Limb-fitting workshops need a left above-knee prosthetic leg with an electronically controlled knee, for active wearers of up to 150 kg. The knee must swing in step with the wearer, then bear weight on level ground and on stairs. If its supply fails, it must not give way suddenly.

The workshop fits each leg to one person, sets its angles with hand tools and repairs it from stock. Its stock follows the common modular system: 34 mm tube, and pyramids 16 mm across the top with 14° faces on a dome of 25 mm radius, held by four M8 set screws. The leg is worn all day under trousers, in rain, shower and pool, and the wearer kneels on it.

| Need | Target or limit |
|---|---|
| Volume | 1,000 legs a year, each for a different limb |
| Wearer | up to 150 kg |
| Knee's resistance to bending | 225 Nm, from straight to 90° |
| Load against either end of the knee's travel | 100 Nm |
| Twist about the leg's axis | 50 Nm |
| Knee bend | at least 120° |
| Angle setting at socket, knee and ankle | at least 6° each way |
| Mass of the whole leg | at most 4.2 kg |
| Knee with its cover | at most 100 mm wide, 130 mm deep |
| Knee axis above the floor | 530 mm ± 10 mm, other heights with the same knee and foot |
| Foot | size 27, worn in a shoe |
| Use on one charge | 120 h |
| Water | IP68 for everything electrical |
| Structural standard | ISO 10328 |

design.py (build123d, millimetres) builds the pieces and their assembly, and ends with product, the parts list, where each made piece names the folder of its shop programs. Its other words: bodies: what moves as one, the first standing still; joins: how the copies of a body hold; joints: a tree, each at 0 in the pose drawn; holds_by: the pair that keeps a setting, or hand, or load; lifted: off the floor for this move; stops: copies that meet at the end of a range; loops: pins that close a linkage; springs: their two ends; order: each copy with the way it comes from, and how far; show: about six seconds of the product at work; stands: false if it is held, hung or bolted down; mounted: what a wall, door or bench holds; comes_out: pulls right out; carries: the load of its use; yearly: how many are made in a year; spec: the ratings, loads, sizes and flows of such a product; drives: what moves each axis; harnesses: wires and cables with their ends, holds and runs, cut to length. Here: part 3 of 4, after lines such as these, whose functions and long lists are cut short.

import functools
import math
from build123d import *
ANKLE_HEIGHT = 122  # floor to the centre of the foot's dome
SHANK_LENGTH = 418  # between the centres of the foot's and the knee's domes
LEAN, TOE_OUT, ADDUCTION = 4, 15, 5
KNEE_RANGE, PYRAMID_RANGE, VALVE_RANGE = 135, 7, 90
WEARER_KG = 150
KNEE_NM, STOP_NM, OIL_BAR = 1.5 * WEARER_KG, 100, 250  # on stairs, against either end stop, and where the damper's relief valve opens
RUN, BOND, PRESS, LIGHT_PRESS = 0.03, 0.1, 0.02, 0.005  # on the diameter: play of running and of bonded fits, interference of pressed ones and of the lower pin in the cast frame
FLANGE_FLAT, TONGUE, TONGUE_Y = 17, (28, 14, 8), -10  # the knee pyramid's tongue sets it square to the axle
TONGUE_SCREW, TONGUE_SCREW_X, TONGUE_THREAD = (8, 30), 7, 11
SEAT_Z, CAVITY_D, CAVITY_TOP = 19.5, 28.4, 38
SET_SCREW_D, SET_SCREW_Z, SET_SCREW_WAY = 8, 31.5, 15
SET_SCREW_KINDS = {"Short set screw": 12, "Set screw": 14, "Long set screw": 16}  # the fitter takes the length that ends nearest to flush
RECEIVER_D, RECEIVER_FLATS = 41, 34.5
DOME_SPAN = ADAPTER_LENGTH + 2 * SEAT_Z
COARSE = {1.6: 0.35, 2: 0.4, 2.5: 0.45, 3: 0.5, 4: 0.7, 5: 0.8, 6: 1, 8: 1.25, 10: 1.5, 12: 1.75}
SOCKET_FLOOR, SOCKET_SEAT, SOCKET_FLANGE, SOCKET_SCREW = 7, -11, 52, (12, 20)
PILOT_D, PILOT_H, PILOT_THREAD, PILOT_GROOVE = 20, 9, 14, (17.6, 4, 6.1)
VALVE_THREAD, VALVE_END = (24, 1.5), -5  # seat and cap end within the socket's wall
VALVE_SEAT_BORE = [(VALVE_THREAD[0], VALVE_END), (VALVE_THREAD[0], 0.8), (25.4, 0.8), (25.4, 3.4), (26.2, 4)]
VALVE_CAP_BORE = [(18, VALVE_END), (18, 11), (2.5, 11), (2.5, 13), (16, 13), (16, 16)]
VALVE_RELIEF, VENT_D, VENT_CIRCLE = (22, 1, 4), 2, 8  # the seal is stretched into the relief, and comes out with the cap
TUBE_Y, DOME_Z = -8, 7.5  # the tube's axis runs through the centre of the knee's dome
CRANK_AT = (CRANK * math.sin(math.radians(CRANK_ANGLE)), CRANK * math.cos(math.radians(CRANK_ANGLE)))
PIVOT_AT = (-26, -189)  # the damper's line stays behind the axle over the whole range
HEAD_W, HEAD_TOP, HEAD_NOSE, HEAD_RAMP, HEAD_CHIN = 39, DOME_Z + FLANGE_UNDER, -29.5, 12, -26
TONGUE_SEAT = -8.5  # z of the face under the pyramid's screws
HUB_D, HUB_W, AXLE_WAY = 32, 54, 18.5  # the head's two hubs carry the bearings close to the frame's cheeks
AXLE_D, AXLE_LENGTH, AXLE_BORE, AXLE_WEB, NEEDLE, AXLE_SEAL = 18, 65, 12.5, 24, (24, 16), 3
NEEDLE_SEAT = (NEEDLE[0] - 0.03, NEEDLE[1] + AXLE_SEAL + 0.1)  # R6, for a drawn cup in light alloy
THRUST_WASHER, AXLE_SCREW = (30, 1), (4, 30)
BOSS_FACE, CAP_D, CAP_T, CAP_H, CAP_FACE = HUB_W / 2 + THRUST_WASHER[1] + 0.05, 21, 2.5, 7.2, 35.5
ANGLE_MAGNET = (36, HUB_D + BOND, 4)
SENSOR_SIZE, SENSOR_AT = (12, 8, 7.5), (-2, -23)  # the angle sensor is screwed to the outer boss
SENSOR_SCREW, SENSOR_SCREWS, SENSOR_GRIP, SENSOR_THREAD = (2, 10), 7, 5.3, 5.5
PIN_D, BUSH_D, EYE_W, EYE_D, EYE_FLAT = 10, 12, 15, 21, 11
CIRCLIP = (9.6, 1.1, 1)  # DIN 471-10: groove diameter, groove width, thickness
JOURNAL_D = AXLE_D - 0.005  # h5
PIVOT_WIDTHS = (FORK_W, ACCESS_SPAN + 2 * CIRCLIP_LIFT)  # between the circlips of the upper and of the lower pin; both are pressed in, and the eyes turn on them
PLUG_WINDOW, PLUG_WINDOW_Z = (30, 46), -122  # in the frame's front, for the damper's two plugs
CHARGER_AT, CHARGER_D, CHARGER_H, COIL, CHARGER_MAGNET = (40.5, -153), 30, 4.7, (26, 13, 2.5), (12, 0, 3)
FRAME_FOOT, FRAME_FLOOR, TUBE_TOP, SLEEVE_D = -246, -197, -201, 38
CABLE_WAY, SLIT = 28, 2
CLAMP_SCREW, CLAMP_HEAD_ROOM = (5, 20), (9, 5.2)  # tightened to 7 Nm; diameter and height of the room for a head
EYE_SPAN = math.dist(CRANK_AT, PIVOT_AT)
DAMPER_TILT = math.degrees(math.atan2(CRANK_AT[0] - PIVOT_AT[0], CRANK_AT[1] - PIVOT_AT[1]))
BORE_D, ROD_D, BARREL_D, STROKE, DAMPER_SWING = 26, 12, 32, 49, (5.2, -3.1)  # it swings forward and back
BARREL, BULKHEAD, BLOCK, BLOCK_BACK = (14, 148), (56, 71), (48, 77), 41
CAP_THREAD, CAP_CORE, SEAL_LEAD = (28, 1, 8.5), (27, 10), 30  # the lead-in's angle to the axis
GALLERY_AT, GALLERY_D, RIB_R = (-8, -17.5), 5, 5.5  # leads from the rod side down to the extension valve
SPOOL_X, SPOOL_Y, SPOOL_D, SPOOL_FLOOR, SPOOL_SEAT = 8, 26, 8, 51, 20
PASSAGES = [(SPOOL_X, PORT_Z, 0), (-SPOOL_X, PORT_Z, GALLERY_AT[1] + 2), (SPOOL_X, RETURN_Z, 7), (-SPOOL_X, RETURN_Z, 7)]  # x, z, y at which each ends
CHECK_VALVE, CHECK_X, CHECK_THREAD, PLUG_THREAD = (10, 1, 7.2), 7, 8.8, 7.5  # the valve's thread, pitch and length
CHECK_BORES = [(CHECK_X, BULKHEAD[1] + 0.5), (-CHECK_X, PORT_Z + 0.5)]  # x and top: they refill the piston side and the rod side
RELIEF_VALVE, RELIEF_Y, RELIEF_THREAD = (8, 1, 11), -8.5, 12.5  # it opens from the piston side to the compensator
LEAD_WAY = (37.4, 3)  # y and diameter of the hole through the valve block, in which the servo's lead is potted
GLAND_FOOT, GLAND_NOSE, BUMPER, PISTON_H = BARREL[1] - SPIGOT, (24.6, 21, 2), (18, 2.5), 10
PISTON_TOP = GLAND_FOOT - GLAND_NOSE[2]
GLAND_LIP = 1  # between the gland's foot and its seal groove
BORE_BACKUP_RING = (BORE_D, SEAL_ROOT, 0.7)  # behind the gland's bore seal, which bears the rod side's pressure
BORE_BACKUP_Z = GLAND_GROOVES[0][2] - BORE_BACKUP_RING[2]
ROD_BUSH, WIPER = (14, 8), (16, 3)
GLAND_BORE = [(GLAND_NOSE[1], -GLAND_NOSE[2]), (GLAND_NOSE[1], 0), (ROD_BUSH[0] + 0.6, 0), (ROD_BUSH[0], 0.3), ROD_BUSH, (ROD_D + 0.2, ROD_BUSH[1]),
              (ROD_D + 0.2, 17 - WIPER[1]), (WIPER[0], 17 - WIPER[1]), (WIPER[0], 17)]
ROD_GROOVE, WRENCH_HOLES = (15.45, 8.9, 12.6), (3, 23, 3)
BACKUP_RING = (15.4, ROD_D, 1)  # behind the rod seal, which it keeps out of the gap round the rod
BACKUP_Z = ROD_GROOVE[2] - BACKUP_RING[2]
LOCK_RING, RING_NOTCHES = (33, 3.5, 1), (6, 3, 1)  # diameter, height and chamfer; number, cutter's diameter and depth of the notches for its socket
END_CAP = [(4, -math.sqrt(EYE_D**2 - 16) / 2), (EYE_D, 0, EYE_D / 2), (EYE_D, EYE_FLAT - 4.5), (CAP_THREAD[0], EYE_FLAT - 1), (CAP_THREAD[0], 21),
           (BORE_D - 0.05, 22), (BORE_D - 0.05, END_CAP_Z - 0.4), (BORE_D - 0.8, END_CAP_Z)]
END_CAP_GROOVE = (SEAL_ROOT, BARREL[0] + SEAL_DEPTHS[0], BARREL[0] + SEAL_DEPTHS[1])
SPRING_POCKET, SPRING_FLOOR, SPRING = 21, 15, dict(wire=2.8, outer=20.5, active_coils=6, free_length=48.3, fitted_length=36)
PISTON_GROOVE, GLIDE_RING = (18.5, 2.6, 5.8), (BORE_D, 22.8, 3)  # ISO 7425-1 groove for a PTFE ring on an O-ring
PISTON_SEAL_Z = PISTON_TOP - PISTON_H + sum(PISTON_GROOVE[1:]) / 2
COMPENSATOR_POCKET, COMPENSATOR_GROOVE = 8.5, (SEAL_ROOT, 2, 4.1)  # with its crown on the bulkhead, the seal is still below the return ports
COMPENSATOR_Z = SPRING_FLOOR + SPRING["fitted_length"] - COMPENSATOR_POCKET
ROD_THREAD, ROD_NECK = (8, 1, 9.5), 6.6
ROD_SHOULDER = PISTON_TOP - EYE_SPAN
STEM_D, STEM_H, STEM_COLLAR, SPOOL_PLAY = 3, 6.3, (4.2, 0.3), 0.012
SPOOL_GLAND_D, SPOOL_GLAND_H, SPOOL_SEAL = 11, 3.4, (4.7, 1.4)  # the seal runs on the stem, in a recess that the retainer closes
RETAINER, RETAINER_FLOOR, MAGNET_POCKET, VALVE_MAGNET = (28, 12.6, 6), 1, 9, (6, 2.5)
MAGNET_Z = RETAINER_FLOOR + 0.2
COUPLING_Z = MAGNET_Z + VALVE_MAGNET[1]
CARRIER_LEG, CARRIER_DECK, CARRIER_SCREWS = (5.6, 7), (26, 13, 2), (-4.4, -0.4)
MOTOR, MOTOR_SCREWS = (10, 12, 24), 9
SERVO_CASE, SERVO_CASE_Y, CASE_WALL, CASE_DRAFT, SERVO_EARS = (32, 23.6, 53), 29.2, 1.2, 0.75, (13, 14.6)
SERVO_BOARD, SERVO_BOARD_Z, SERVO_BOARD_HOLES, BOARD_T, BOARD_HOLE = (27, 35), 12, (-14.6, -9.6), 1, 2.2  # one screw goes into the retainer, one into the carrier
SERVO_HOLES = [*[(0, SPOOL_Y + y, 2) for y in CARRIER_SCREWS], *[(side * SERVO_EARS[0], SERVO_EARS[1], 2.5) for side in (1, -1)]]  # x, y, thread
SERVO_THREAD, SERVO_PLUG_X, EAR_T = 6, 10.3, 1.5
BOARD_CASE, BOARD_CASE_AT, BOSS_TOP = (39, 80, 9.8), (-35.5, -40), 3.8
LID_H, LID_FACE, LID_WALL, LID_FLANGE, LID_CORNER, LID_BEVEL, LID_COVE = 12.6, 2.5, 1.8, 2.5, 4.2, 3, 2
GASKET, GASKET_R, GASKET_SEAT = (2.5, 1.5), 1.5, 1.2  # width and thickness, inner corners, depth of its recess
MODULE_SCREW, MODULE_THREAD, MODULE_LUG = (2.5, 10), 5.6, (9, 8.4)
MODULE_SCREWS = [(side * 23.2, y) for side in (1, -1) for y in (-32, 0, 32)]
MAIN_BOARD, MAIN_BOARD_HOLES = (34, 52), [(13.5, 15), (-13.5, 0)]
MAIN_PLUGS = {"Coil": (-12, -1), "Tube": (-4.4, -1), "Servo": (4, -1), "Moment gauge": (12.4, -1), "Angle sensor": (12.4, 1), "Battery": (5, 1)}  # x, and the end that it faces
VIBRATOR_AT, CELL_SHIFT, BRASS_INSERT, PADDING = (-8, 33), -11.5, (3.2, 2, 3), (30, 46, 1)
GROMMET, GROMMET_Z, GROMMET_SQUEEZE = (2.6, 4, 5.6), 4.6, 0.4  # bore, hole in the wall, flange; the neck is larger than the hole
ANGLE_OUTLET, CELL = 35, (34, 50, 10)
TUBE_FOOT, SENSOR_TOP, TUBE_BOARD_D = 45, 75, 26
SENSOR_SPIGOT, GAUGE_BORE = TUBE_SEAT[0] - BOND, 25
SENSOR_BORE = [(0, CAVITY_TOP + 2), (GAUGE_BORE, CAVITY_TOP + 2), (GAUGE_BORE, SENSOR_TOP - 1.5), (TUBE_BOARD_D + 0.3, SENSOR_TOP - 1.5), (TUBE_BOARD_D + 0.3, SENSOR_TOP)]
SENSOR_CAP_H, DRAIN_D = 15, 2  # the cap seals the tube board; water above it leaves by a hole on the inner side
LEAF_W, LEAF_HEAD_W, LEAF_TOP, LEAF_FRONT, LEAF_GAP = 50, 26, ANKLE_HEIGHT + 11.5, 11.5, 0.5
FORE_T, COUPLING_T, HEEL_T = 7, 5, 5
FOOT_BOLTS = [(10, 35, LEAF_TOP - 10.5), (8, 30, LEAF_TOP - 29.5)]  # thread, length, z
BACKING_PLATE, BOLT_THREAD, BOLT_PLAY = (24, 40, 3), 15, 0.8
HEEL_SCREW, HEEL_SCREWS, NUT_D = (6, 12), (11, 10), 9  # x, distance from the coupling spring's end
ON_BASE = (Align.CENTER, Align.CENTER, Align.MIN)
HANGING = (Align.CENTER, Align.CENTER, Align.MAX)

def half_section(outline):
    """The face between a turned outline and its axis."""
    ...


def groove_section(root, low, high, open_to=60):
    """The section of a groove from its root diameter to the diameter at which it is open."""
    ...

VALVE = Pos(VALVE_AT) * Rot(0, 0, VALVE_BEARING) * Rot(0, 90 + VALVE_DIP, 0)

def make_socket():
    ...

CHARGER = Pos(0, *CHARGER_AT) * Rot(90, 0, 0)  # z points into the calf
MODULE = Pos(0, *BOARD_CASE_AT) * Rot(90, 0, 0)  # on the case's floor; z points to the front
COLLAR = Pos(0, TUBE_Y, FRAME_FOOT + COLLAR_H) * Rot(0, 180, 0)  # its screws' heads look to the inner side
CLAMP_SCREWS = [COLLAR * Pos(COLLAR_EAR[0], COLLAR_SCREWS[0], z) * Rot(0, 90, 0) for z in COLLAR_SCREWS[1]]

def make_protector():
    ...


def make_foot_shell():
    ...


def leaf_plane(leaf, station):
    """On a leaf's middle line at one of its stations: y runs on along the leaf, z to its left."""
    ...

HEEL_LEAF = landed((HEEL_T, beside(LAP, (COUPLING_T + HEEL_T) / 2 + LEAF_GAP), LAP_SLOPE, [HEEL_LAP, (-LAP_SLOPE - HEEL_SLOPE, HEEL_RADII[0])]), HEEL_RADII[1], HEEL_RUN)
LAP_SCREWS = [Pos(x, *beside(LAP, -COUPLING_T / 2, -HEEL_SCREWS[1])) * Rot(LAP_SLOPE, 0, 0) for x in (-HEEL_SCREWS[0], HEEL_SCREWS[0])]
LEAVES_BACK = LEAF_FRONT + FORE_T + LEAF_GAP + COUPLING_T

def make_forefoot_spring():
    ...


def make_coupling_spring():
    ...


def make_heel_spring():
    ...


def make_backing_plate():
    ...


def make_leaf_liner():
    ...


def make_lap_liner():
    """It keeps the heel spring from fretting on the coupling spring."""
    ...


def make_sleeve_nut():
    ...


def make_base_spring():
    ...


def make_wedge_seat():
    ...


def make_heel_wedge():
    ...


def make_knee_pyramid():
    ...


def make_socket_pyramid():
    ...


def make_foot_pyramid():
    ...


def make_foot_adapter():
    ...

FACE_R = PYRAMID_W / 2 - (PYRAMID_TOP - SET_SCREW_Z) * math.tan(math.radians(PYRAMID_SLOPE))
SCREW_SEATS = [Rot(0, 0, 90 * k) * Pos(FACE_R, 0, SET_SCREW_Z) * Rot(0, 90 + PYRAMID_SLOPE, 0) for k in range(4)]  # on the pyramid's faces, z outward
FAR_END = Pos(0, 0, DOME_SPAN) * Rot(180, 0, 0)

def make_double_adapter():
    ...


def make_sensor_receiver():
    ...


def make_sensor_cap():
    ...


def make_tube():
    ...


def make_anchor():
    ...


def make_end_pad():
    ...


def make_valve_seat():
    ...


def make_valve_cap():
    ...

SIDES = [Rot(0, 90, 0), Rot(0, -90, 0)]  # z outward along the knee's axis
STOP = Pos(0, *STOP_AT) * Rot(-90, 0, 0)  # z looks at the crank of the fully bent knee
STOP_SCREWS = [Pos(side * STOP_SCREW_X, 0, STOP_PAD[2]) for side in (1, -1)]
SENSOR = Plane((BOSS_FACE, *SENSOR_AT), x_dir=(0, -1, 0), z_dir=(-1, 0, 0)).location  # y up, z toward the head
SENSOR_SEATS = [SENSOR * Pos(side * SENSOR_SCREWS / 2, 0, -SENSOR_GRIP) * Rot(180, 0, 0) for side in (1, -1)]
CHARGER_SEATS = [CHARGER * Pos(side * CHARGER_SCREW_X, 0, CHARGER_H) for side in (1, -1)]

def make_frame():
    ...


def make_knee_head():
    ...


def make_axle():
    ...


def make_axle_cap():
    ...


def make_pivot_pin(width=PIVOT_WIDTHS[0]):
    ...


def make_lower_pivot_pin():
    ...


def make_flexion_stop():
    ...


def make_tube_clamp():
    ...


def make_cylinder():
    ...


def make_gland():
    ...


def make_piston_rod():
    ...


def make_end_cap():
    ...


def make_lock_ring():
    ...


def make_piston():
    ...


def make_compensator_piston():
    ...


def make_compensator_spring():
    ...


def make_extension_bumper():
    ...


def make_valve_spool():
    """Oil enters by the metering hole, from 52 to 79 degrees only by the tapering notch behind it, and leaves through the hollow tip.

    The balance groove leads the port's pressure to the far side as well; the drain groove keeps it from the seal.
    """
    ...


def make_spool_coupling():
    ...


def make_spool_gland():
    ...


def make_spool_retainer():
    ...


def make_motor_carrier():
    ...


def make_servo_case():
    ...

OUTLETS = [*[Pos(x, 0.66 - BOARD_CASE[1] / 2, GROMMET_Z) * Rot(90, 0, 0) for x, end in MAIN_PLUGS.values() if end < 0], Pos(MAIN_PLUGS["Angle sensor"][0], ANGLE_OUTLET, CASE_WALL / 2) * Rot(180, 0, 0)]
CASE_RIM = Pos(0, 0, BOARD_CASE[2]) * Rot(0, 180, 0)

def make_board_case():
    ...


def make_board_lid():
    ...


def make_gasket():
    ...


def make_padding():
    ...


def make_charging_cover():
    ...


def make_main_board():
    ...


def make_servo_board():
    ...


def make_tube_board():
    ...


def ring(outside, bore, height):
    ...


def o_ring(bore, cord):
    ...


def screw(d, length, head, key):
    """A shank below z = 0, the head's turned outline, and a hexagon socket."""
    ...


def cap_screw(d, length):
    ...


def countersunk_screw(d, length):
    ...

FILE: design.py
def button_screw(d, length):
    return screw(d, length, [(d, 0), (1.88 * d, 0), (1.88 * d, 0.08 * d), (0.8 * d, 0.56 * d, d)], 0.6 * d)


def set_screw(d, length):
    return screw(d, length, [(d, 0)], d / 2)


def hex_bolt(d, length):
    flats, height = {8: (13, 5.3), 10: (16, 6.4)}[d]
    with BuildPart() as part:
        with BuildSketch():
            RegularPolygon(flats / 2, 6, major_radius=False)
        extrude(amount=height)
        revolve(half_section([(0.85 * d, -length), (d, 0.075 * d - length), (d, 0)]), Axis.Z)
    return part.part


def circlip():
    with BuildPart() as part:
        add(ring(13.2, CIRCLIP[0], CIRCLIP[2]))
        Box(1.5, 8, 4, align=(Align.CENTER, Align.MIN, Align.CENTER), mode=Mode.SUBTRACT)
    return part.part


def split_ring(outer, inner, height):
    with BuildPart() as part:
        add(ring(outer, inner, height))
        Box(0.1, BORE_D, PISTON_H, align=(Align.CENTER, Align.MIN, Align.CENTER), mode=Mode.SUBTRACT)
    return part.part


def block(width, depth, height):
    with BuildPart() as part:
        Box(width, depth, height, align=ON_BASE)
        fillet(part.edges().filter_by(Axis.Y), 1)
    return part.part


def angle_sensor():
    with BuildPart() as part:
        add(block(*SENSOR_SIZE))
        with GridLocations(SENSOR_SCREWS, 0, 2, 1):
            Hole(SENSOR_SCREW[0] / 2, SENSOR_THREAD)
    return part.part


def gearmotor():
    """Gearbox face on z = 0, motor above it."""
    with BuildPart() as part:
        Box(*MOTOR[:2], 9, align=ON_BASE)
        with BuildSketch():
            Circle(MOTOR[1] / 2 - 0.05)
            Rectangle(*MOTOR[:2], mode=Mode.INTERSECT)
        extrude(amount=MOTOR[2])
        Cylinder(2, 0.7, align=HANGING)
        Hole(1.52, 6)
        with GridLocations(0, MOTOR_SCREWS, 1, 2):
            Hole(0.8, 3)
    return part.part


def gearmotor_shaft():
    with BuildPart() as part:
        revolve(half_section([(3, -8.5), (3, 5.95)]), Axis.Z)
        with Locations((0, 2, -2)):
            Box(4, 2, 7, align=HANGING, mode=Mode.SUBTRACT)
    return part.part


def gauge_patch(wall_d, thickness):
    """A potted foil bridge on a round wall; a negative thickness lies inside it."""
    with BuildPart() as part:
        revolve(groove_section(wall_d, -5, 5, wall_d + 2 * thickness).rotate(Axis.Z, -20), Axis.Z, 40)
    return part.part


def cartridge(d, pitch, length):
    """A screw-in valve: shut, with a port at each end."""
    with BuildPart() as part:
        revolve(half_section([(0, 2), (d / 2, 2), (d / 2, 0), (d, 0), (d, length), (d / 2, length), (d / 2, length - 2), (0, length - 2)]), Axis.Z)
    return part.part


def umbrella_flap():
    with BuildPart() as part:
        revolve(half_section([(2, -4), (3.4, -2), (2.5, -2), (2.5, 0), (13, 0), (13, 0.4), (4, 1.4)]), Axis.Z)
    return part.part


# ---- Where the groups stand
FOOT = Rot(0, 0, TOE_OUT)
ANKLE = FOOT * Pos(0, 0, ANKLE_HEIGHT)
SHANK = Pos(0, 0, ANKLE_HEIGHT) * Rot(LEAN, 0, 0)
TUBE = SHANK * Rot(0, 0, TOE_OUT)
KNEE_DOME = SHANK * Pos(0, 0, SHANK_LENGTH)
KNEE = KNEE_DOME * Pos(0, -TUBE_Y, -DOME_Z)
ADAPTER = KNEE_DOME * Rot(-LEAN, 0, 0)
SOCKET = ADAPTER * Pos(0, 0, DOME_SPAN) * Rot(0, ADDUCTION, 0)
DAMPER = KNEE * Pos(0, *PIVOT_AT) * Rot(-DAMPER_TILT, 0, 0)
SERVO = DAMPER * Pos(0, SPOOL_Y, BLOCK[1])
CARRIER = SERVO * Pos(0, 0, RETAINER[2])
DECK_TOP = CARRIER_LEG[1] + CARRIER_DECK[2]
SPOOLS = [SERVO * Pos(x, 0, 0) for x in (SPOOL_X, -SPOOL_X)]
MOTORS = [CARRIER * Pos(x, 0, DECK_TOP) for x in (SPOOL_X, -SPOOL_X)]
SERVO_PCB = CARRIER * Plane((0, CARRIER_DECK[1] / 2, SERVO_BOARD_Z), x_dir=(-1, 0, 0), z_dir=(0, 1, 0)).location
PIVOTS = [KNEE * Pos(0, *at) for at in (CRANK_AT, PIVOT_AT)]
RECEIVERS = [(ADAPTER * FAR_END, SOCKET * Rot(180, 0, 0)), (ADAPTER, KNEE_DOME), (TUBE, ANKLE)]  # each with its pyramid
KNEE_GAUGE = DAMPER * Pos(0, 0, 40) * Rot(0, 0, 20)
TUBE_GAUGES = [TUBE * Pos(0, 0, CAVITY_TOP + 9) * Rot(0, 0, turn) for turn in (90, -90)]
WASHERS = {10: (20, 10.5, 2), 8: (16, 8.4, 1.6)}
BOLTS = [FOOT * Pos(0, LEAVES_BACK + BACKING_PLATE[2], z) * Rot(-90, 0, 0) for _, _, z in FOOT_BOLTS]
MAIN, ANGLE_SENSOR = KNEE * MODULE, KNEE * SENSOR
LID = MAIN * Pos(0, 0, BOARD_CASE[2])
BATTERY = LID * Pos(0, CELL_SHIFT, LID_H - LID_FACE - PADDING[2] - CELL[2])
GROMMETS = [*[MAIN * outlet for outlet in OUTLETS], TUBE * Pos(0, 0, SENSOR_TOP + SENSOR_CAP_H - CASE_WALL / 2)]


def grommet():
    """Its lead is potted into the bore."""
    bore, hole, flange = GROMMET
    with BuildPart() as part:
        Cylinder(flange / 2, CASE_WALL + 2)
        revolve(groove_section(hole + GROMMET_SQUEEZE, -CASE_WALL / 2, CASE_WALL / 2), Axis.Z, mode=Mode.SUBTRACT)
        Hole(bore / 2)
    return part.part


def at(place, x=0, y=0, z=0):
    return [round(v, 4) for v in (place * Pos(x, y, z)).position]


def way(place, x=0, y=0, z=0):
    return [round(v, 6) for v in ((place * Pos(x, y, z)).position - place.position).normalized()]


def tightened():
    """Name, place and tip of each set screw, run in along its hole until it meets the tilted pyramid's face."""
    found = []
    for receiver, pyramid in RECEIVERS:
        for seat in SCREW_SEATS:
            hole, face = Plane(receiver * seat), Plane(pyramid * seat)
            edge = 0.85 * SET_SCREW_D / 2 * hole.z_dir.cross(face.z_dir).length
            tip = (edge + (face.origin - hole.origin).dot(face.z_dir)) / hole.z_dir.dot(face.z_dir)
            kind = min(SET_SCREW_KINDS, key=lambda name: abs(FACE_R + tip + SET_SCREW_KINDS[name] - RECEIVER_D / 2 - 1))
            number = 1 + sum(name.startswith(kind) for name, _, _ in found)
            found.append((f"{kind}-{number}", receiver * seat * Pos(0, 0, tip + SET_SCREW_KINDS[kind]), tip))
    return found


def screw_places(kind):
    return [place for name, place, _ in SET_SCREWS if name.startswith(kind)]


SET_SCREWS = tightened()

if __name__ == "__main__":
    axle_cap, spool, spool_gland, sleeve_nut = make_axle_cap(), make_valve_spool(), make_spool_gland(), make_sleeve_nut()
    padding, spool_coupling, static_seal = make_padding(), make_spool_coupling(), o_ring(23.5, 1.5)
    short_screw, middle_screw, long_screw = (set_screw(SET_SCREW_D, length) for length in SET_SCREW_KINDS.values())
    assembly = Compound(children=[
        SOCKET * make_socket(),  # Socket-1
        SOCKET * make_anchor(),  # Anchor-1
        SOCKET * Pos(0, 0, SOCKET_FLOOR) * make_end_pad(),  # End pad-1
        SOCKET * Rot(180, 0, 0) * make_socket_pyramid(),  # Socket pyramid-1
        SOCKET * Pos(0, 0, -sum(PILOT_GROOVE[1:]) / 2) * o_ring(17.5, 1.5),  # Pilot seal-1
        SOCKET * Pos(0, 0, SOCKET_FLOOR) * countersunk_screw(*SOCKET_SCREW),  # Socket screw-1
        SOCKET * VALVE * make_valve_seat(),  # Valve seat-1
        SOCKET * VALVE * make_valve_cap(),  # Valve cap-1
        SOCKET * VALVE * Pos(0, 0, VALVE_RELIEF[1] + 1.3) * o_ring(21.5, 2),  # Valve seal-1
        SOCKET * VALVE * Pos(0, 0, VALVE_CAP_BORE[3][1]) * umbrella_flap(),  # Valve flap-1
        ADAPTER * make_double_adapter(),  # Double adapter-1
        *[place * short_screw for place in screw_places("Short set screw")],  # Short set screw
        *[place * middle_screw for place in screw_places("Set screw")],  # Set screw
        *[place * long_screw for place in screw_places("Long set screw")],  # Long set screw
        KNEE_DOME * make_knee_pyramid(),  # Knee pyramid-1
        KNEE * make_knee_head(),  # Knee head-1

        *[KNEE * Pos(side * TONGUE_SCREW_X, TUBE_Y + TONGUE_Y, TONGUE_SEAT) * Rot(180, 0, 0) * cap_screw(*TONGUE_SCREW) for side in (1, -1)],  # Pyramid screw
        KNEE * SIDES[0] * make_axle(),  # Axle-1
        *[KNEE * side * Pos(0, 0, CAP_FACE) * countersunk_screw(*AXLE_SCREW) for side in SIDES],  # Axle screw
        KNEE * SIDES[0] * Pos(0, 0, HEAD_W / 2) * ring(*ANGLE_MAGNET),  # Angle magnet-1
        ANGLE_SENSOR * angle_sensor(),  # Angle sensor-1
        *[KNEE * seat * cap_screw(*SENSOR_SCREW) for seat in SENSOR_SEATS],  # Sensor screw
        KNEE * make_frame(),  # Frame-1
        KNEE * make_protector(),  # Protector-1
        *[KNEE * side * Pos(0, 0, HUB_W / 2 - NEEDLE_SEAT[1]) * ring(NEEDLE[0], AXLE_D, NEEDLE[1]) for side in SIDES],  # Needle bearing
        *[KNEE * side * Pos(0, 0, HUB_W / 2 - NEEDLE_SEAT[1] + NEEDLE[1]) * ring(NEEDLE[0], JOURNAL_D, AXLE_SEAL) for side in SIDES],  # Axle seal
        *[KNEE * side * Pos(0, 0, BOSS_FACE - THRUST_WASHER[1]) * ring(THRUST_WASHER[0], AXLE_D + 0.25, THRUST_WASHER[1]) for side in SIDES],  # Thrust washer
        *[KNEE * side * Pos(0, 0, CAP_FACE) * axle_cap for side in SIDES],  # Axle cap
        KNEE * STOP * make_flexion_stop(),  # Flexion stop-1
        *[KNEE * STOP * place * countersunk_screw(3, 8) for place in STOP_SCREWS],  # Stop screw
        KNEE * COLLAR * make_tube_clamp(),  # Tube clamp-1
        *[KNEE * place * cap_screw(*CLAMP_SCREW) for place in CLAMP_SCREWS],  # Clamp screw
        PIVOTS[0] * SIDES[0] * make_pivot_pin(),  # Pivot pin-1
        PIVOTS[1] * SIDES[0] * make_lower_pivot_pin(),  # Lower pivot pin-1
        *[place * SIDES[0] * Pos(0, 0, -EYE_W / 2) * ring(BUSH_D, PIN_D + PRESS + RUN, EYE_W) for place in PIVOTS],  # Pivot bush
        *[place * side * Pos(0, 0, width / 2 + 0.02) * circlip() for place, width in zip(PIVOTS, PIVOT_WIDTHS) for side in SIDES],  # Circlip
        DAMPER * make_cylinder(),  # Cylinder-1
        DAMPER * make_end_cap(),  # End cap-1
        DAMPER * Pos(0, 0, BARREL[0] - LOCK_RING[1]) * make_lock_ring(),  # Lock ring-1
        DAMPER * Pos(0, 0, GLAND_FOOT) * make_gland(),  # Gland-1
        DAMPER * Pos(0, 0, EYE_SPAN) * make_piston_rod(),  # Piston rod-1
        DAMPER * Pos(0, 0, PISTON_TOP - PISTON_H) * make_piston(),  # Piston-1
        DAMPER * Pos(0, 0, PISTON_TOP) * make_extension_bumper(),  # Extension bumper-1
        DAMPER * Pos(0, 0, COMPENSATOR_Z) * make_compensator_piston(),  # Compensator piston-1
        DAMPER * Pos(0, 0, SPRING_FLOOR) * make_compensator_spring(),  # Compensator spring-1
        DAMPER * Pos(0, 0, PISTON_SEAL_Z) * o_ring(18, 2.5),  # Piston seal-1
        DAMPER * Pos(0, 0, PISTON_SEAL_Z - GLIDE_RING[2] / 2) * split_ring(*GLIDE_RING),  # Glide ring-1
        DAMPER * Pos(0, 0, GLAND_FOOT + (ROD_GROOVE[1] + BACKUP_Z) / 2) * o_ring(11.5, 2),  # Rod seal-1
        DAMPER * Pos(0, 0, GLAND_FOOT + BACKUP_Z) * split_ring(*BACKUP_RING),  # Backup ring-1
        DAMPER * Pos(0, 0, GLAND_FOOT + GLAND_BORE[-2][1]) * ring(WIPER[0], ROD_D - RUN, WIPER[1]),  # Wiper-1
        DAMPER * Pos(0, 0, GLAND_FOOT) * ring(ROD_BUSH[0], ROD_D + 0.02, ROD_BUSH[1]),  # Rod bush-1
        DAMPER * Pos(0, 0, GLAND_FOOT + (GLAND_LIP + BORE_BACKUP_Z) / 2) * static_seal,  # Bore seal-1
        DAMPER * Pos(0, 0, GLAND_FOOT + BORE_BACKUP_Z) * split_ring(*BORE_BACKUP_RING),  # Bore backup ring-1
        DAMPER * Pos(0, 0, sum(END_CAP_GROOVE[1:]) / 2) * static_seal,  # Bore seal-2
        DAMPER * Pos(0, 0, COMPENSATOR_Z + sum(COMPENSATOR_GROOVE[1:]) / 2) * static_seal,  # Bore seal-3
        *[DAMPER * Pos(x, 0, BULKHEAD[0]) * cartridge(*CHECK_VALVE) for x, _ in CHECK_BORES],  # Check valve
        DAMPER * Pos(0, RELIEF_Y, BULKHEAD[0]) * cartridge(*RELIEF_VALVE),  # Relief valve-1
        *[DAMPER * Pos(x, BLOCK_BACK, z) * Rot(-90, 0, 0) * set_screw(5, 5) for x, z, _ in PASSAGES],  # Port plug
        DAMPER * Pos(*GALLERY_AT, BLOCK[0]) * Rot(180, 0, 0) * set_screw(6, 6),  # Fill plug-1
        DAMPER * Pos(*GALLERY_AT, BARREL[1]) * set_screw(6, 6),  # Charging valve-1
        KNEE_GAUGE * gauge_patch(BARREL_D, 1.5),  # Moment gauge-1
        *[place * Pos(0, 0, -0.05) * spool for place in SPOOLS],  # Valve spool
        *[place * spool_gland for place in SPOOLS],  # Spool gland
        *[place * Pos(0, 0, -SPOOL_SEAL[1] / 2) * o_ring(2.8, 1) for place in SPOOLS],  # Spool seal
        *[place * Pos(0, 0, MAGNET_Z) * ring(VALVE_MAGNET[0], STEM_D, VALVE_MAGNET[1]) for place in SPOOLS],  # Valve magnet
        *[place * Pos(0, 0, COUPLING_Z) * spool_coupling for place in SPOOLS],  # Spool coupling
        SERVO * make_spool_retainer(),  # Spool retainer-1
        CARRIER * make_motor_carrier(),  # Motor carrier-1
        *[CARRIER * Pos(0, y, DECK_TOP) * cap_screw(2, 20) for y in CARRIER_SCREWS],  # Carrier screw
        *[place * gearmotor() for place in MOTORS],  # Valve motor
        *[place * gearmotor_shaft() for place in MOTORS],  # Valve motor shaft
        *[place * Pos(0, side * MOTOR_SCREWS / 2, -CARRIER_DECK[2]) * Rot(180, 0, 0) * cap_screw(1.6, 4) for place in MOTORS for side in (1, -1)],  # Motor screw
        SERVO_PCB * make_servo_board(),  # Servo board-1
        *[SERVO_PCB * Pos(0, y, BOARD_T) * button_screw(2, 4) for y in SERVO_BOARD_HOLES],  # Servo board screw
        DAMPER * Pos(0, SERVO_CASE_Y, BLOCK[1]) * make_servo_case(),  # Servo case-1
        *[DAMPER * Pos(x, y, BLOCK[1] + EAR_T) * cap_screw(2.5, 6) for x, y, _ in SERVO_HOLES[2:]],  # Case screw
        MAIN * CASE_RIM * make_board_case(),  # Board case-1
        LID * make_board_lid(),  # Board lid-1
        LID * Pos(0, 0, -GASKET_SEAT) * make_gasket(),  # Gasket-1
        *[LID * Pos(x, y, LID_FLANGE) * button_screw(*MODULE_SCREW) for x, y in MODULE_SCREWS],  # Module screw
        MAIN * Pos(0, 0, BOSS_TOP) * make_main_board(),  # Main board-1
        *[MAIN * Pos(x, y, BOSS_TOP - BRASS_INSERT[2]) * ring(*BRASS_INSERT) for x, y in MAIN_BOARD_HOLES],  # Threaded insert
        *[MAIN * Pos(x, y, BOSS_TOP + BOARD_T) * cap_screw(2, 3) for x, y in MAIN_BOARD_HOLES],  # Main board screw
        MAIN * Pos(*VIBRATOR_AT, CASE_WALL) * ring(8, 0, 2.7),  # Vibration motor-1
        BATTERY * block(*CELL),  # Battery-1
        *[BATTERY * Pos(0, 0, z) * padding for z in (-PADDING[2], CELL[2])],  # Padding
        *[place * grommet() for place in GROMMETS],  # Grommet
        KNEE * CHARGER * make_charging_cover(),  # Charging cover-1
        KNEE * CHARGER * Pos(0, 0, CASE_WALL) * ring(*COIL),  # Charging coil-1
        KNEE * CHARGER * Pos(0, 0, CASE_WALL) * ring(*CHARGER_MAGNET),  # Charger magnet-1
        *[KNEE * seat * Pos(0, 0, -EAR_T) * Rot(180, 0, 0) * button_screw(MODULE_SCREW[0], 6) for seat in CHARGER_SEATS],  # Charger screw
        TUBE * Pos(0, 0, TUBE_FOOT) * make_tube(),  # Tube-1
        TUBE * make_sensor_receiver(),  # Sensor receiver-1
        *[place * gauge_patch(GAUGE_BORE, -1.5) for place in TUBE_GAUGES],  # Tube gauge
        TUBE * Pos(0, 0, SENSOR_BORE[2][1]) * make_tube_board(),  # Tube board-1
        TUBE * Pos(0, 0, SENSOR_TOP) * make_sensor_cap(),  # Sensor cap-1
        ANKLE * make_foot_adapter(),  # Foot adapter-1
        ANKLE * make_foot_pyramid(),  # Foot pyramid-1
        FOOT * make_forefoot_spring(),  # Forefoot spring-1
        FOOT * make_coupling_spring(),  # Coupling spring-1
        FOOT * make_heel_spring(),  # Heel spring-1
        FOOT * Pos(0, LEAF_FRONT + FORE_T + LEAF_GAP, LEAF_TOP) * Rot(90, 0, 0) * make_leaf_liner(),  # Leaf liner-1
        FOOT * leaf_plane(HEEL_LEAF, 0).offset(HEEL_T / 2).location * make_lap_liner(),  # Lap liner-1
        FOOT * Pos(0, LEAVES_BACK + BACKING_PLATE[2], LEAF_TOP) * Rot(90, 0, 0) * make_backing_plate(),  # Backing plate-1
        BOLTS[0] * ring(*WASHERS[10]),  # Upper washer-1
        BOLTS[1] * ring(*WASHERS[8]),  # Lower washer-1
        BOLTS[0] * Pos(0, 0, WASHERS[10][2]) * hex_bolt(*FOOT_BOLTS[0][:2]),  # Upper bolt-1
        BOLTS[1] * Pos(0, 0, WASHERS[8][2]) * hex_bolt(*FOOT_BOLTS[1][:2]),  # Lower bolt-1
        *[FOOT * place * button_screw(*HEEL_SCREW) for place in LAP_SCREWS],  # Heel screw
        *[FOOT * place * Pos(0, 0, -COUPLING_T - LEAF_GAP - HEEL_T) * sleeve_nut for place in LAP_SCREWS],  # Sleeve nut
        FOOT * make_wedge_seat(),  # Wedge seat-1
        FOOT * make_heel_wedge(),  # Heel wedge-1
        FOOT * make_base_spring(),  # Base spring-1
        FOOT * make_foot_shell(),  # Foot shell-1
    ])


# ---- The product
def made(name, material, finish, *threads, **more):
    return {name: {"folder": name.lower().replace(" ", "_"), "material": material, "finish": finish, **({"threads": list(threads)} if threads else {}), **more}}


def unit(name, grams, material, finish, **more):
    return {"bought": name, "grams": grams, "material": material, "finish": finish, **more}


def stainless(name):
    return {"bought": name, "material": "stainless steel 316", "finish": "stainless steel"}


def thread(male, size, low, high, x=0):
    return {"male": male, "d": size[0], "pitch": size[1], "from": [x, 0, low], "to": [x, 0, high]}


def copies(name, *numbers):
    return [f"{name}-{n}" for n in numbers]


def put(names, place, direction, travel):
    return {"put": [names] if isinstance(names, str) else names, "from": way(place, *direction), "travel": travel}


def group(name, first, *steps):
    return {"group": name, "steps": [{"put": [first] if isinstance(first, str) else first}, *steps]}


def pyramid_joint(name, on, moves, place, screws, pyramid, tilt=0, lean=0):
    """A pyramid rocks in its seat; tilt and lean are what the alignment has used up."""
    return {"name": name, "type": "ball", "on": on, "moves": moves, "at": at(place), "axis": way(place, z=1),
            "range": {"tilt": [-PYRAMID_RANGE - tilt, PYRAMID_RANGE - tilt], "lean": [-PYRAMID_RANGE - lean, PYRAMID_RANGE - lean], "turn": [-PYRAMID_RANGE, PYRAMID_RANGE]},
            "after": {f"set screw {n}": BACK_OFF for n in screws}, "holds_by": [SET_SCREWS[screws[0] - 1][0], pyramid]}


def stride(seconds, knee, flexion_valve, extension_valve):
    """The oil that the rod displaces moves the compensator."""
    stroke = EYE_SPAN - (Vector(CRANK_AT).rotate(Axis.Z, -knee) - Vector(PIVOT_AT)).length
    return {"move": {"knee": knee, "compensator": round(stroke * (ROD_D / BORE_D)**2, 1), **dict(zip(VALVES, (flexion_valve, extension_valve)))}, "seconds": seconds}


BACK_OFF, WEIGHT = 6 * 360, round(WEARER_KG * 9.81)
UP, DOWN, OUT, IN, BACK, FRONT = (0, 0, 1), (0, 0, -1), (1, 0, 0), (-1, 0, 0), (0, 1, 0), (0, -1, 0)
AL, AL_SEA, AL_CAST, STEEL, HARD = "aluminium 7075-T6", "aluminium 6061-T6", "aluminium A356", "stainless steel 316", "stainless steel 420"
RACEWAY, MAGNETIC = "bearing steel 100Cr6", "stainless steel 430"
CARBON, BLACK = "#1d1f22 paint", "#17191b plastic"
CARBON_FOOT, LAMINATE = f"carbon energy-storing prosthetic foot with pyramid adapter, size 27, for {WEARER_KG} kg", "CFRP laminate"
FOOT_MODULE = ["Foot adapter-1", "Foot pyramid-1", "Forefoot spring-1", "Coupling spring-1", "Heel spring-1", "Leaf liner-1", "Lap liner-1", "Backing plate-1",
               "Upper washer-1", "Lower washer-1", "Upper bolt-1", "Lower bolt-1", *copies("Heel screw", 1, 2), *copies("Sleeve nut", 1, 2)]
GEARMOTOR = "N20 gear motor 3 V 0.3 A, 50:1, 200 rpm, 3 mm D shaft"
VALVES = ["flexion valve", "extension valve"]

PINS = {"Battery": ["VBAT", "GND", "NTC"], "Coil": ["COIL", "AC2"], "Angle sensor": ["+3V0", "ANGLE", "GND"], "Tube": ["+3V0", "TOE", "HEEL", "GND"],
        "Servo": ["VSYS", "SCL", "SDA", "GND"], "Flexion motor": ["FLEXION_A", "FLEXION_B"], "Extension motor": ["EXTENSION_A", "EXTENSION_B"], "Vibration motor": ["VSYS", "VIBRATE"],
        **{f"{name} gauge": ["+3V0", f"{name.upper()}_P", f"{name.upper()}_N", "GND"] for name in ("Moment", "Toe", "Heel")}}
SIGNAL_COLOURS = ("red", "white", "yellow", "blue")


def harness(name, after, pins, ends, run, size, amps, holds=None):
    """One wire, or one core of a jacketed cable, for each pin, from end a to end b."""
    cores = [(net, str(n), "black" if net == "GND" else colour, amps if net not in ("NTC", "SCL", "SDA") else 0.001) for n, (net, colour) in enumerate(zip(PINS[pins], SIGNAL_COLOURS), 1)]
    if size in JACKETS:
        lead = {"cables": [{"kind": f"{len(cores)}x{size}", "d": JACKETS[size], "from": "a", "to": "b", "cores": [[net, n, n, colour, load] for net, n, colour, load in cores]}]}
    else:
        lead = {"wires": [[net, f"a.{n}", f"b.{n}", f"{size} {colour}", load] for net, n, colour, load in cores]}
    return {"name": name, "after": after, "ends": dict(zip("ab", ends)), "holds": holds or {}, "runs": [{"via": ["a", *run, "b"]}], **lead}


def end(by, place, point, out, row=OUT, **more):
    return {"by": by, "at": at(place, *point), "out": way(place, *out), "row": way(place, *row), **more}


def sealed(n):
    return {"by": f"Grommet-{n}", "at": at(GROMMETS[n - 1]), "along": way(GROMMETS[n - 1], z=1)}


def main_plug(name):
    return {"board": "Main board-1", "ref": f"J{list(MAIN_PLUGS).index(name) + 1}", "keyed": "each lead reaches only its own socket"}


def main_lead(name, after, far_end, run, size, amps, inside=11, **holds):
    """A lead that is potted into its grommet before the module is shut."""
    plug = {**main_plug(name), "fitted_in_place": True, "after": "Main board screw-2"}
    return harness(name, after, name, (plug, far_end), [inside, "gland", *run], size, amps, {"gland": sealed(list(MAIN_PLUGS).index(name) + 1), **holds})


def damper_plug(name, out, mates):
    """One half of a sealed pair behind the frame's front window."""
    return end("M5 4", KNEE, (MAIN_PLUGS[name][0], DAMPER_PLUGS_Y, PLUG_WINDOW_Z), out, mates=mates, body="shank", keyed="the servo's lead has the pins, the gauge's the sockets")


def stuck(by, on, place, point, along):
    return {"by": by, "on": on, "at": at(place, *point), "along": way(place, *along)}


def led(place, *points):
    return [at(place, *point) for point in points]


POWER, SIGNAL, FINE, CABLE, THIN_CABLE = "AWG28 silicone", "AWG30 silicone", "AWG32 PTFE", "0.08 robot cable", "0.05 robot cable"
JACKETS = {CABLE: GROMMET[0], THIN_CABLE: 2}
TUBE_PLUG_Z, DAMPER_PLUGS_Y = 135, -42  # the knee's tube plug hangs clear of the frame's mouth
# Rails: VBAT 3.7 V from the protected cell, behind a 1 A fuse VSYS, 0.72 A at most; +3V0 from a 250 mA regulator on the main board and one on the servo board; 12 mA in all on average.
# Charging: coil > lead Coil > BQ51050B, a Qi receiver that tells the puck what power it needs, 0.5 A, stopped by the cell's thermistor.
# Valve motors, 0.3 A each: one DRV8837 (1.8 A) each on the servo board, by the leads Flexion motor and Extension motor; their Hall encoders sit on that board.
# Servo board: VSYS and I2C by the leads Servo and Damper servo. Vibration motor (70 mA) and beeper: one AO3400A each on the main board.
# Knee angle, knee moment (INA333) and the tube's two bridges (INA333 on the tube board): the controller's ADC, by the leads Angle sensor, Moment gauge, Damper gauge, Tube and Tube sensor.
# There is no stop button and no fan; the damper is the only brake. When VSYS or the bus fails, the servo board turns both valves to their safe setting on VHOLD, from its own
# 0.47 F store of 45 milliohms, and sounds a beeper of its own.
HARNESSES = [
    harness("Battery", "Gasket-1", "Battery", (main_plug("Battery"), end("lead", BATTERY, (-10, CELL[1] / 2, CELL[2] / 2), BACK, on="Battery-1")),
            [62, *led(MAIN, (1, 35, 7), (-12, 33, 8), (-10, 25, 11), (8, 22, 12), (12, 30, 15), (0, 33, 16), (-9, 24, 16))], POWER, 0.75),
    main_lead("Coil", "@charger", end("lead", KNEE * CHARGER, (-7, -7, CASE_WALL + COIL[2]), UP, on="Charging coil-1"), [68, "wall", 70, *led(KNEE, (-27, 8, -157), (-16, 22, -160))], CABLE, 0.6,
              wall=stuck("tape", "Frame-1", KNEE, (-30.6, -10, -128), (0, 0.6, -1))),
    main_lead("Angle sensor", "Angle sensor-1", end("lead", ANGLE_SENSOR, (SENSOR_SIZE[0] / 2, 2.5, 2.5), OUT, UP, on="Angle sensor-1", pitch=1), [42, *led(KNEE, (22, -31, -6), (25, -20, -14))], SIGNAL, 0.01),
    main_lead("Tube", "@module", end("M5 4", SHANK, (0, 0, TUBE_PLUG_Z), UP, mates="Tube sensor.b", body="shank"), [46, "front", 46, "wall", 51, "way", 57], CABLE, 0.01,
              front=stuck("tape", "Frame-1", KNEE, (-22.4, -33.5, -118), (-0.3, 0.5, -1)), wall=stuck("tape", "Frame-1", KNEE, (-30.2, -11, -155), (0, 0.3, -1)),
              way=stuck("glue", "Frame-1", KNEE, (1.5 - CABLE_WAY / 2, TUBE_Y, FRAME_FLOOR - 2), DOWN)),
    *[main_lead(name, "@module", damper_plug(name, UP, f"{other}.a"), [19], CABLE, amps) for name, other, amps in (("Servo", "Damper servo", 0.62), ("Moment gauge", "Damper gauge", 0.01))],
    harness("Damper gauge", "@damper", "Moment gauge", (damper_plug("Moment gauge", DOWN, "Moment gauge.b"), end("lead", KNEE_GAUGE, (BARREL_D / 2 + 1.2, 0, -5), DOWN, BACK, on="Moment gauge-1")),
            [52, *led(KNEE, (20, -28, -167))], THIN_CABLE, 0.01),
    harness("Damper servo", "@damper", "Servo", (damper_plug("Servo", DOWN, "Servo.b"), {"board": "Servo board-1", "ref": "J1", "fitted_in_place": True, "after": "Servo board screw-2"}),
            [112, *led(KNEE, (-5, -40, -160), (-19, -29, -164), (-20, 0, -167), (-6, 17, -164)), "potting", 42.5, at(DAMPER, 0, LEAD_WAY[0], BLOCK[1])], CABLE, 0.62,
            {"potting": {**stuck("glue", "Cylinder-1", DAMPER, (0, LEAD_WAY[0], BLOCK[0] + 1), UP), "after": "Servo board screw-2"}}),
    harness("Vibration motor", "Main board screw-2", "Vibration motor", ({"board": "Main board-1", "ref": "M1"}, end("lead", MAIN, (*VIBRATOR_AT, CASE_WALL + 2.7), UP, on="Vibration motor-1")), [17], FINE, 0.07),
    *[harness(name, "Servo board screw-2", name, ({"board": "Servo board-1", "ref": f"J{n + 1}", "keyed": "by the lead's length"}, end("solder", MOTORS[n - 1], (0, -3, MOTOR[2]), UP, on=f"Valve motor-{n}", pitch=3)), [17], SIGNAL, 0.3)
      for n, name in enumerate(("Flexion motor", "Extension motor"), 1)],
    *[harness(name, "Tube board-1", name, ({"board": "Tube board-1", "ref": ref, "out": way(TUBE, z=-1)}, end("lead", TUBE_GAUGES[n - 1], (GAUGE_BORE / 2 - 1.1, 0, 5), UP, BACK, on=f"Tube gauge-{n}")), [23], FINE, 0.003)
      for n, name, ref in ((1, "Heel gauge", "J3"), (2, "Toe gauge", "J2"))],
    harness("Tube sensor", "@sensor cap", "Tube", ({"board": "Tube board-1", "ref": "J1", "fitted_in_place": True, "after": "Tube board-1"}, end("M5 4", SHANK, (0, 0, TUBE_PLUG_Z), DOWN, mates="Tube.b", body="shank")),
            [11.6, "cap", 138, *[at(TUBE * Rot(0, 0, 90 * k), 10, 0, 96 + 1.3 * k) for k in range(8)]], SIGNAL, 0.01, {"cap": sealed(len(GROMMETS))}),
]

product = {
    "name": "Above-knee prosthetic leg with hydraulic microprocessor knee",
    "yearly": 1000,
    "pieces": {
        **made("Socket", "PA12", "#eef1f4 paint"),
        **made("Anchor", AL, "#33373b anodised"),
        **made("End pad", "rubber EPDM", "white rubber"),
        **made("Socket pyramid", HARD, "chrome"),
        **made("Valve seat", AL_SEA, "#3c454e anodised", thread(False, VALVE_THREAD, VALVE_END, VALVE_SEAT_BORE[1][1])),
        **made("Valve cap", AL_SEA, "aluminium", thread(True, VALVE_THREAD, VALVE_END, VALVE_RELIEF[1])),
        **made("Double adapter", HARD, "chrome"),
        **made("Knee pyramid", HARD, "chrome"),
        **made("Knee head", AL, "#6f7578 anodised"),
        **made("Axle", RACEWAY, "chrome"),
        **made("Frame", AL_CAST, "#17191b paint"),
        **made("Protector", "rubber EPDM", "#1f252b plastic"),
        **made("Axle cap", STEEL, "stainless steel"),
        **made("Flexion stop", "acetal (POM)", BLACK),
        **made("Tube clamp", AL, "aluminium"),
        **made("Pivot pin", HARD, "stainless steel"),
        **made("Lower pivot pin", HARD, "stainless steel"),
        **made("Cylinder", AL, "#33373b anodised", thread(False, CAP_THREAD, BARREL[0], BARREL[0] + 8), thread(False, CAP_THREAD, BARREL[1] - 8, BARREL[1])),
        **made("End cap", AL, "#33373b anodised", thread(True, CAP_THREAD, END_CAP[3][1], END_CAP[5][1])),
        **made("Lock ring", STEEL, "stainless steel", thread(False, CAP_THREAD, 0, LOCK_RING[1])),

        **made("Gland", AL, "#33373b anodised", thread(True, CAP_THREAD, 7, 15)),
        **made("Piston rod", HARD, "stainless steel", thread(True, ROD_THREAD, ROD_SHOULDER - ROD_THREAD[2], ROD_SHOULDER)),
        **made("Piston", "phosphor bronze", "bronze", thread(False, ROD_THREAD, 0, PISTON_H)),
        **made("Extension bumper", "rubber NBR", "black rubber"),  # 70 Shore A
        **made("Compensator piston", "acetal (POM)", "white plastic"),
        **made("Compensator spring", "spring steel", "steel"),  # shot peened
        **made("Valve spool", HARD, "stainless steel"),
        **made("Spool gland", "phosphor bronze", "bronze"),
        **made("Spool coupling", "brass C360", "brass"),
        **made("Spool retainer", MAGNETIC, "stainless steel"),
        **made("Motor carrier", AL_SEA, "aluminium"),
        **made("Servo case", "PC-ABS", BLACK),
        **made("Board case", "PC-ABS", BLACK),
        **made("Board lid", AL, "#33373b anodised"),
        **made("Gasket", "silicone", "grey rubber"),
        **made("Padding", "foam", "black rubber"),
        **made("Charging cover", "PC-ABS", BLACK),
        **made("Main board", "FR4", "green"),
        **made("Servo board", "FR4", "green"),
        **made("Tube board", "FR4", "green"),
        **made("Tube", AL, "#77756e anodised"),
        **made("Sensor receiver", HARD, "chrome"),
        **made("Sensor cap", AL_SEA, "aluminium"),
        **made("Wedge seat", "rubber EPDM", "black rubber"),
        **made("Heel wedge", "rubber EPDM", "#3a3d40 plastic"),
        **made("Base spring", "TPU", "#2a2623 plastic"),
        **made("Foot shell", "rubber EPDM", "#d2a68a plastic"),
        "Valve seal": {"bought": "ORING 21.5x2"},
        "Pilot seal": {"bought": "ORING 17.5x1.5"},
        "Valve flap": unit("umbrella check valve 13 mm", 0.2, "silicone", "grey rubber"),
        **{kind: {"bought": f"ISO4026 M{SET_SCREW_D}x{length}", "material": "titanium grade 5", "finish": "stainless steel"} for kind, length in SET_SCREW_KINDS.items()},  # tightened to 15 Nm
        "Socket screw": stainless("ISO10642 M12x20"),
        "Pyramid screw": stainless("ISO4762 M8x30"),
        "Sensor screw": stainless("ISO4762 M2x10"),
        "Module screw": stainless("ISO7380 M2.5x10"),
        "Charger screw": stainless("ISO7380 M2.5x6"),
        "Axle screw": stainless("ISO10642 M4x30"),
        "Stop screw": stainless("ISO10642 M3x8"),
        "Clamp screw": stainless("ISO4762 M5x20 A4-100"),
        "Port plug": unit("taper-thread sealing plug M5x5", 0.5, STEEL, "stainless steel", threads=[thread(True, (5, COARSE[5]), 0, -5)]),
        "Fill plug": unit("taper-thread sealing plug M6x6", 0.9, STEEL, "stainless steel", threads=[thread(True, (6, COARSE[6]), 0, -6)]),
        "Charging valve": unit("screw-in charging check valve M6x6, 350 bar", 0.9, STEEL, "stainless steel", threads=[thread(True, (6, COARSE[6]), 0, -6)]),
        "Carrier screw": stainless("ISO4762 M2x20"),
        "Motor screw": stainless("ISO4762 M1.6x4"),
        "Servo board screw": unit("button head screw M2x4", 0.15, STEEL, "stainless steel", threads=[thread(True, (2, COARSE[2]), 0, -4)]),
        "Case screw": stainless("ISO4762 M2.5x6"),
        "Main board screw": stainless("ISO4762 M2x3"),
        "Threaded insert": unit("knurled heat-set insert M2x3", 0.1, "brass C360", "brass", threads=[thread(False, (2, COARSE[2]), 0, BRASS_INSERT[2])]),
        "Forefoot spring": unit(CARBON_FOOT, 97, LAMINATE, CARBON),
        "Coupling spring": unit(CARBON_FOOT, 41, LAMINATE, CARBON),
        "Heel spring": unit(CARBON_FOOT, 36, LAMINATE, CARBON),
        "Foot adapter": unit(CARBON_FOOT, 100, AL, "aluminium"),
        "Foot pyramid": unit(CARBON_FOOT, 69, HARD, "chrome"),
        "Leaf liner": unit(CARBON_FOOT, 1, "PET", BLACK),
        "Lap liner": unit(CARBON_FOOT, 0.8, "PET", BLACK),
        "Backing plate": unit(CARBON_FOOT, 19, STEEL, "stainless steel"),
        "Upper bolt": unit(CARBON_FOOT, 33, STEEL, "stainless steel"),
        "Lower bolt": unit(CARBON_FOOT, 18, STEEL, "stainless steel"),
        "Upper washer": unit(CARBON_FOOT, 3.6, STEEL, "stainless steel"),
        "Lower washer": unit(CARBON_FOOT, 1.8, STEEL, "stainless steel"),
        "Heel screw": unit(CARBON_FOOT, 4.2, STEEL, "stainless steel"),
        "Sleeve nut": unit(CARBON_FOOT, 5, STEEL, "stainless steel"),
        "Circlip": unit("circlip DIN 471 10x1", 0.35, "stainless spring steel 301", "stainless steel", flexible=True),
        "Needle bearing": unit("drawn-cup needle bearing HK1816, 18x24x16", 17.5, RACEWAY, "steel"),
        "Axle seal": unit("shaft seal G18x24x3", 1.2, "rubber NBR", "black rubber"),
        "Thrust washer": unit("PTFE-faced thrust washer 18x30x1", 3.3, "phosphor bronze", "bronze"),
        "Pivot bush": unit("PTFE-lined bronze bush 10x12x15", 4, "phosphor bronze", "bronze"),
        "Rod bush": unit("PTFE-lined bronze bush 12x14x8", 2.5, "phosphor bronze", "bronze"),
        "Wiper": unit("rod wiper seal G12x16x3", 0.4, "rubber NBR", "black rubber"),
        "Piston seal": {"bought": "ORING 18x2.5", "material": "rubber NBR"},
        "Glide ring": unit("step-cut bronze-filled PTFE piston seal ring for a 26 mm bore, 400 bar", 1.1, "PTFE", "#5a4632 plastic", flexible=True),
        "Rod seal": {"bought": "ORING 11.5x2", "material": "rubber NBR"},
        "Backup ring": unit("scarf-cut PTFE seal back-up ring 12x15.4x1, 400 bar", 0.16, "PTFE", "white plastic", flexible=True),
        "Bore seal": {"bought": "ORING 23.5x1.5", "material": "rubber NBR"},
        "Bore backup ring": unit("scarf-cut PTFE seal back-up ring 23.6x26x0.7, 400 bar", 0.14, "PTFE", "white plastic", flexible=True),
        "Spool seal": {"bought": "ORING 2.8x1", "material": "rubber NBR"},
        "Check valve": unit("screw-in cartridge check valve M10x1, 10 l/min, 700 bar", 3.5, STEEL, "stainless steel", threads=[thread(True, CHECK_VALVE, 0, CHECK_VALVE[2])]),
        "Relief valve": unit(f"screw-in cartridge relief valve M8x1, opens at {OIL_BAR} bar", 3.2, STEEL, "stainless steel", threads=[thread(True, RELIEF_VALVE, 0, RELIEF_VALVE[2])]),
        "Valve motor": unit(GEARMOTOR, 9, "mild steel S235", "zinc steel",
                            threads=[{"male": False, "d": 1.6, "pitch": 0.35, "from": [0, y, 0], "to": [0, y, 3]} for y in (-MOTOR_SCREWS / 2, MOTOR_SCREWS / 2)]),
        "Valve motor shaft": unit(GEARMOTOR, 1, HARD, "steel"),
        "Valve magnet": unit("diametric ring magnet 6x3x2.5", 0.4, "neodymium", "nickel"),
        "Angle magnet": unit("diametric ring magnet 36x32.1x4", 6.3, "neodymium", "nickel"),
        "Angle sensor": unit("potted side-shaft Hall angle sensor 3 V, with brass thread inserts and leads", 1.5, "PBT-GF30", BLACK,
                             threads=[thread(False, (2, COARSE[2]), 0, SENSOR_THREAD, side * SENSOR_SCREWS / 2) for side in (1, -1)]),
        "Moment gauge": unit("potted strain gauge full bridge 5 kohm for a 32 mm barrel, with leads", 0.3, "resin", "#b9772b plastic"),
        "Tube gauge": unit("potted strain gauge full bridge 5 kohm for a 25 mm bore, with leads", 0.3, "resin", "#b9772b plastic"),
        "Vibration motor": unit("coin vibration motor 8x2.7, 3 V 0.2 W, with leads", 0.8, "mild steel S235", "nickel"),
        "Battery": unit("lithium-ion cell 103450, 3.7 V 2000 mAh, with protection circuit and thermistor", 38, "aluminium 3003-H14", "#3d6fb0 plastic"),
        "Charging coil": unit("potted Qi receiver coil 26 mm on ferrite, with leads", 4.5, "copper", "copper"),
        "Charger magnet": {"bought": "MAGNET 12x3"},
        "Grommet": unit("sealing grommet for a 4 mm hole", 0.1, "rubber NBR", "black rubber"),
    },
    "bodies": {
        "head": ["Knee head-1", "Knee pyramid-1", *copies("Pyramid screw", 1, 2), *copies("Needle bearing", 1, 2), *copies("Axle seal", 1, 2), "Angle magnet-1", "Pivot pin-1", "Circlip-1", "Circlip-2"],
        "adapter": ["Double adapter-1"],
        "connector": ["Socket pyramid-1", "Pilot seal-1", "Socket screw-1"],
        "socket": ["Socket-1", "Anchor-1", "End pad-1", "Valve seat-1", "Valve cap-1", "Valve seal-1", "Valve flap-1"],
        "shank": ["Frame-1", "Protector-1", "Tube clamp-1", "Axle-1", "Flexion stop-1", "Angle sensor-1", "Lower pivot pin-1", "Circlip-3", "Circlip-4",
                  *[f"{name}-{n}" for name in ("Axle screw", "Thrust washer", "Axle cap", "Stop screw", "Sensor screw", "Charger screw", "Clamp screw", "Main board screw", "Threaded insert", "Tube gauge") for n in (1, 2)],
                  "Board case-1", "Board lid-1", "Gasket-1", "Main board-1", "Vibration motor-1", "Battery-1", *copies("Padding", 1, 2), *copies("Grommet", *range(1, 7)), *copies("Module screw", *range(1, 7)),
                  "Charging cover-1", "Charging coil-1", "Charger magnet-1", "Tube-1", "Sensor receiver-1", "Tube board-1", "Sensor cap-1"],
        "cylinder": ["Cylinder-1", "End cap-1", "Lock ring-1", "Gland-1", "Rod seal-1", "Backup ring-1", "Bore backup ring-1", "Wiper-1", "Rod bush-1", "Pivot bush-2", "Compensator spring-1", "Moment gauge-1", "Relief valve-1", "Fill plug-1", "Charging valve-1",
                     *[f"{name}-{n}" for name in ("Bore seal", "Check valve", "Spool gland", "Spool seal", "Carrier screw", "Valve motor", "Servo board screw", "Case screw") for n in (1, 2)],
                     *copies("Port plug", 1, 2, 3, 4), *copies("Motor screw", 1, 2, 3, 4), "Spool retainer-1", "Motor carrier-1", "Servo board-1", "Servo case-1"],
        "rod": ["Piston rod-1", "Piston-1", "Piston seal-1", "Glide ring-1", "Extension bumper-1", "Pivot bush-1"],
        "compensator": ["Compensator piston-1", "Bore seal-3"],
        **{name: [f"{piece}-{n}" for piece in ("Valve spool", "Valve magnet", "Spool coupling", "Valve motor shaft")] for n, name in enumerate(VALVES, 1)},
        "foot": [*FOOT_MODULE, "Wedge seat-1", "Heel wedge-1", "Base spring-1", "Foot shell-1"],
        **{f"set screw {n}": [name] for n, (name, _, _) in enumerate(SET_SCREWS, 1)},
    },
    "joins": [
        *[[name, "Socket-1", "glue"] for name in ("Anchor-1", "End pad-1", "Valve seat-1")],
        ["Valve flap-1", "Valve cap-1", "snap"],
        ["Angle magnet-1", "Knee head-1", "glue"],
        *[[f"{name}-{n}", "Knee head-1", "press"] for name in ("Needle bearing", "Axle seal") for n in (1, 2)],
        ["Pivot pin-1", "Knee head-1", "press"], *[[name, "Frame-1", "press"] for name in ("Lower pivot pin-1", *copies("Axle cap", 1, 2))],
        # The piston's thread is tightened and bonded. Plugs and cartridges go in with sealant, all screws but the tube clamp's with threadlocker.
        ["Foot pyramid-1", "Foot adapter-1", "glue"], ["Piston-1", "Piston rod-1", "glue"],
        *[[name, "Cylinder-1", "glue"] for name in (*copies("Check valve", 1, 2), *copies("Spool gland", 1, 2), "Relief valve-1", "Charging valve-1")],
        # These rims are bedded in a sealant that a blade parts for service.
        ["Servo case-1", "Cylinder-1", "glue"], ["Sensor cap-1", "Sensor receiver-1", "glue"],
        *[[f"Threaded insert-{n}", "Board case-1", "press"] for n in (1, 2)],
        *[[f"{name}-{n}", f"Valve spool-{n}", "glue"] for name in ("Valve magnet", "Spool coupling") for n in (1, 2)],
        ["Pivot bush-1", "Piston rod-1", "press"], ["Pivot bush-2", "End cap-1", "press"], ["Rod bush-1", "Gland-1", "press"], ["Wiper-1", "Gland-1", "press"],
        ["Moment gauge-1", "Cylinder-1", "glue"],
        ["Padding-2", "Board lid-1", "glue"], ["Battery-1", "Padding-2", "glue"], ["Padding-1", "Battery-1", "glue"], ["Vibration motor-1", "Board case-1", "glue"],
        ["Charging coil-1", "Charging cover-1", "glue"], ["Charger magnet-1", "Charging cover-1", "glue"],
        ["Tube clamp-1", "Frame-1", "clamp"], ["Frame-1", "Tube-1", "clamp"],
        *[[name, "Sensor receiver-1", "glue"] for name in ("Tube-1", "Tube gauge-1", "Tube gauge-2", "Tube board-1")],
        *[[f"Sleeve nut-{n}", "Heel spring-1", "glue"] for n in (1, 2)],
        ["Wedge seat-1", "Coupling spring-1", "glue"], ["Heel wedge-1", "Heel spring-1", "glue"],
    ],
    "joints": [
        pyramid_joint("knee pyramid", "head", "adapter", ADAPTER, (5, 6, 7, 8), "Knee pyramid-1", lean=LEAN),
        pyramid_joint("socket pyramid", "adapter", "connector", ADAPTER * Pos(0, 0, DOME_SPAN), (1, 2, 3, 4), "Socket pyramid-1", tilt=ADDUCTION),
        {"name": "socket rotation", "type": "hinge", "on": "connector", "moves": "socket", "at": at(SOCKET), "axis": way(SOCKET, z=1), "holds_by": ["Socket screw-1", "Anchor-1"]},
        {"name": "knee", "type": "hinge", "on": "head", "moves": "shank", "at": at(KNEE), "axis": [1, 0, 0], "range": [0, KNEE_RANGE], "holds_by": "load", "lifted": True},
        pyramid_joint("ankle pyramid", "shank", "foot", ANKLE, (9, 10, 11, 12), "Foot pyramid-1", lean=LEAN),
        {"name": "damper pivot", "type": "hinge", "on": "shank", "moves": "cylinder", "at": at(DAMPER), "axis": [1, 0, 0]},
        {"name": "piston", "type": "slide", "on": "cylinder", "moves": "rod", "at": at(DAMPER, z=PISTON_TOP), "axis": way(DAMPER, z=-1), "range": [0, STROKE]},
        {"name": "compensator", "type": "slide", "on": "cylinder", "moves": "compensator", "at": at(DAMPER, z=COMPENSATOR_Z), "axis": way(DAMPER, z=-1),
         "range": [0, STROKE * (ROD_D / BORE_D)**2], "holds_by": "load"},
        *[{"name": name, "type": "hinge", "on": "cylinder", "moves": name, "at": at(place), "axis": way(place, z=1), "range": [0, VALVE_RANGE]} for name, place in zip(VALVES, SPOOLS)],
        *[{"name": f"set screw {n}", "type": "screw", "on": "adapter" if n < 9 else "shank", "moves": f"set screw {n}", "at": at(place), "axis": way(place, z=1),
           "pitch": COARSE[SET_SCREW_D], "range": [0, round((SET_SCREW_WAY - tip) / COARSE[SET_SCREW_D] * 360)], "comes_out": True} for n, (_, place, tip) in enumerate(SET_SCREWS, 1)],
    ],
    "loops": [{"between": ["rod", "head"], "at": at(PIVOTS[0]), "axis": [1, 0, 0]}],
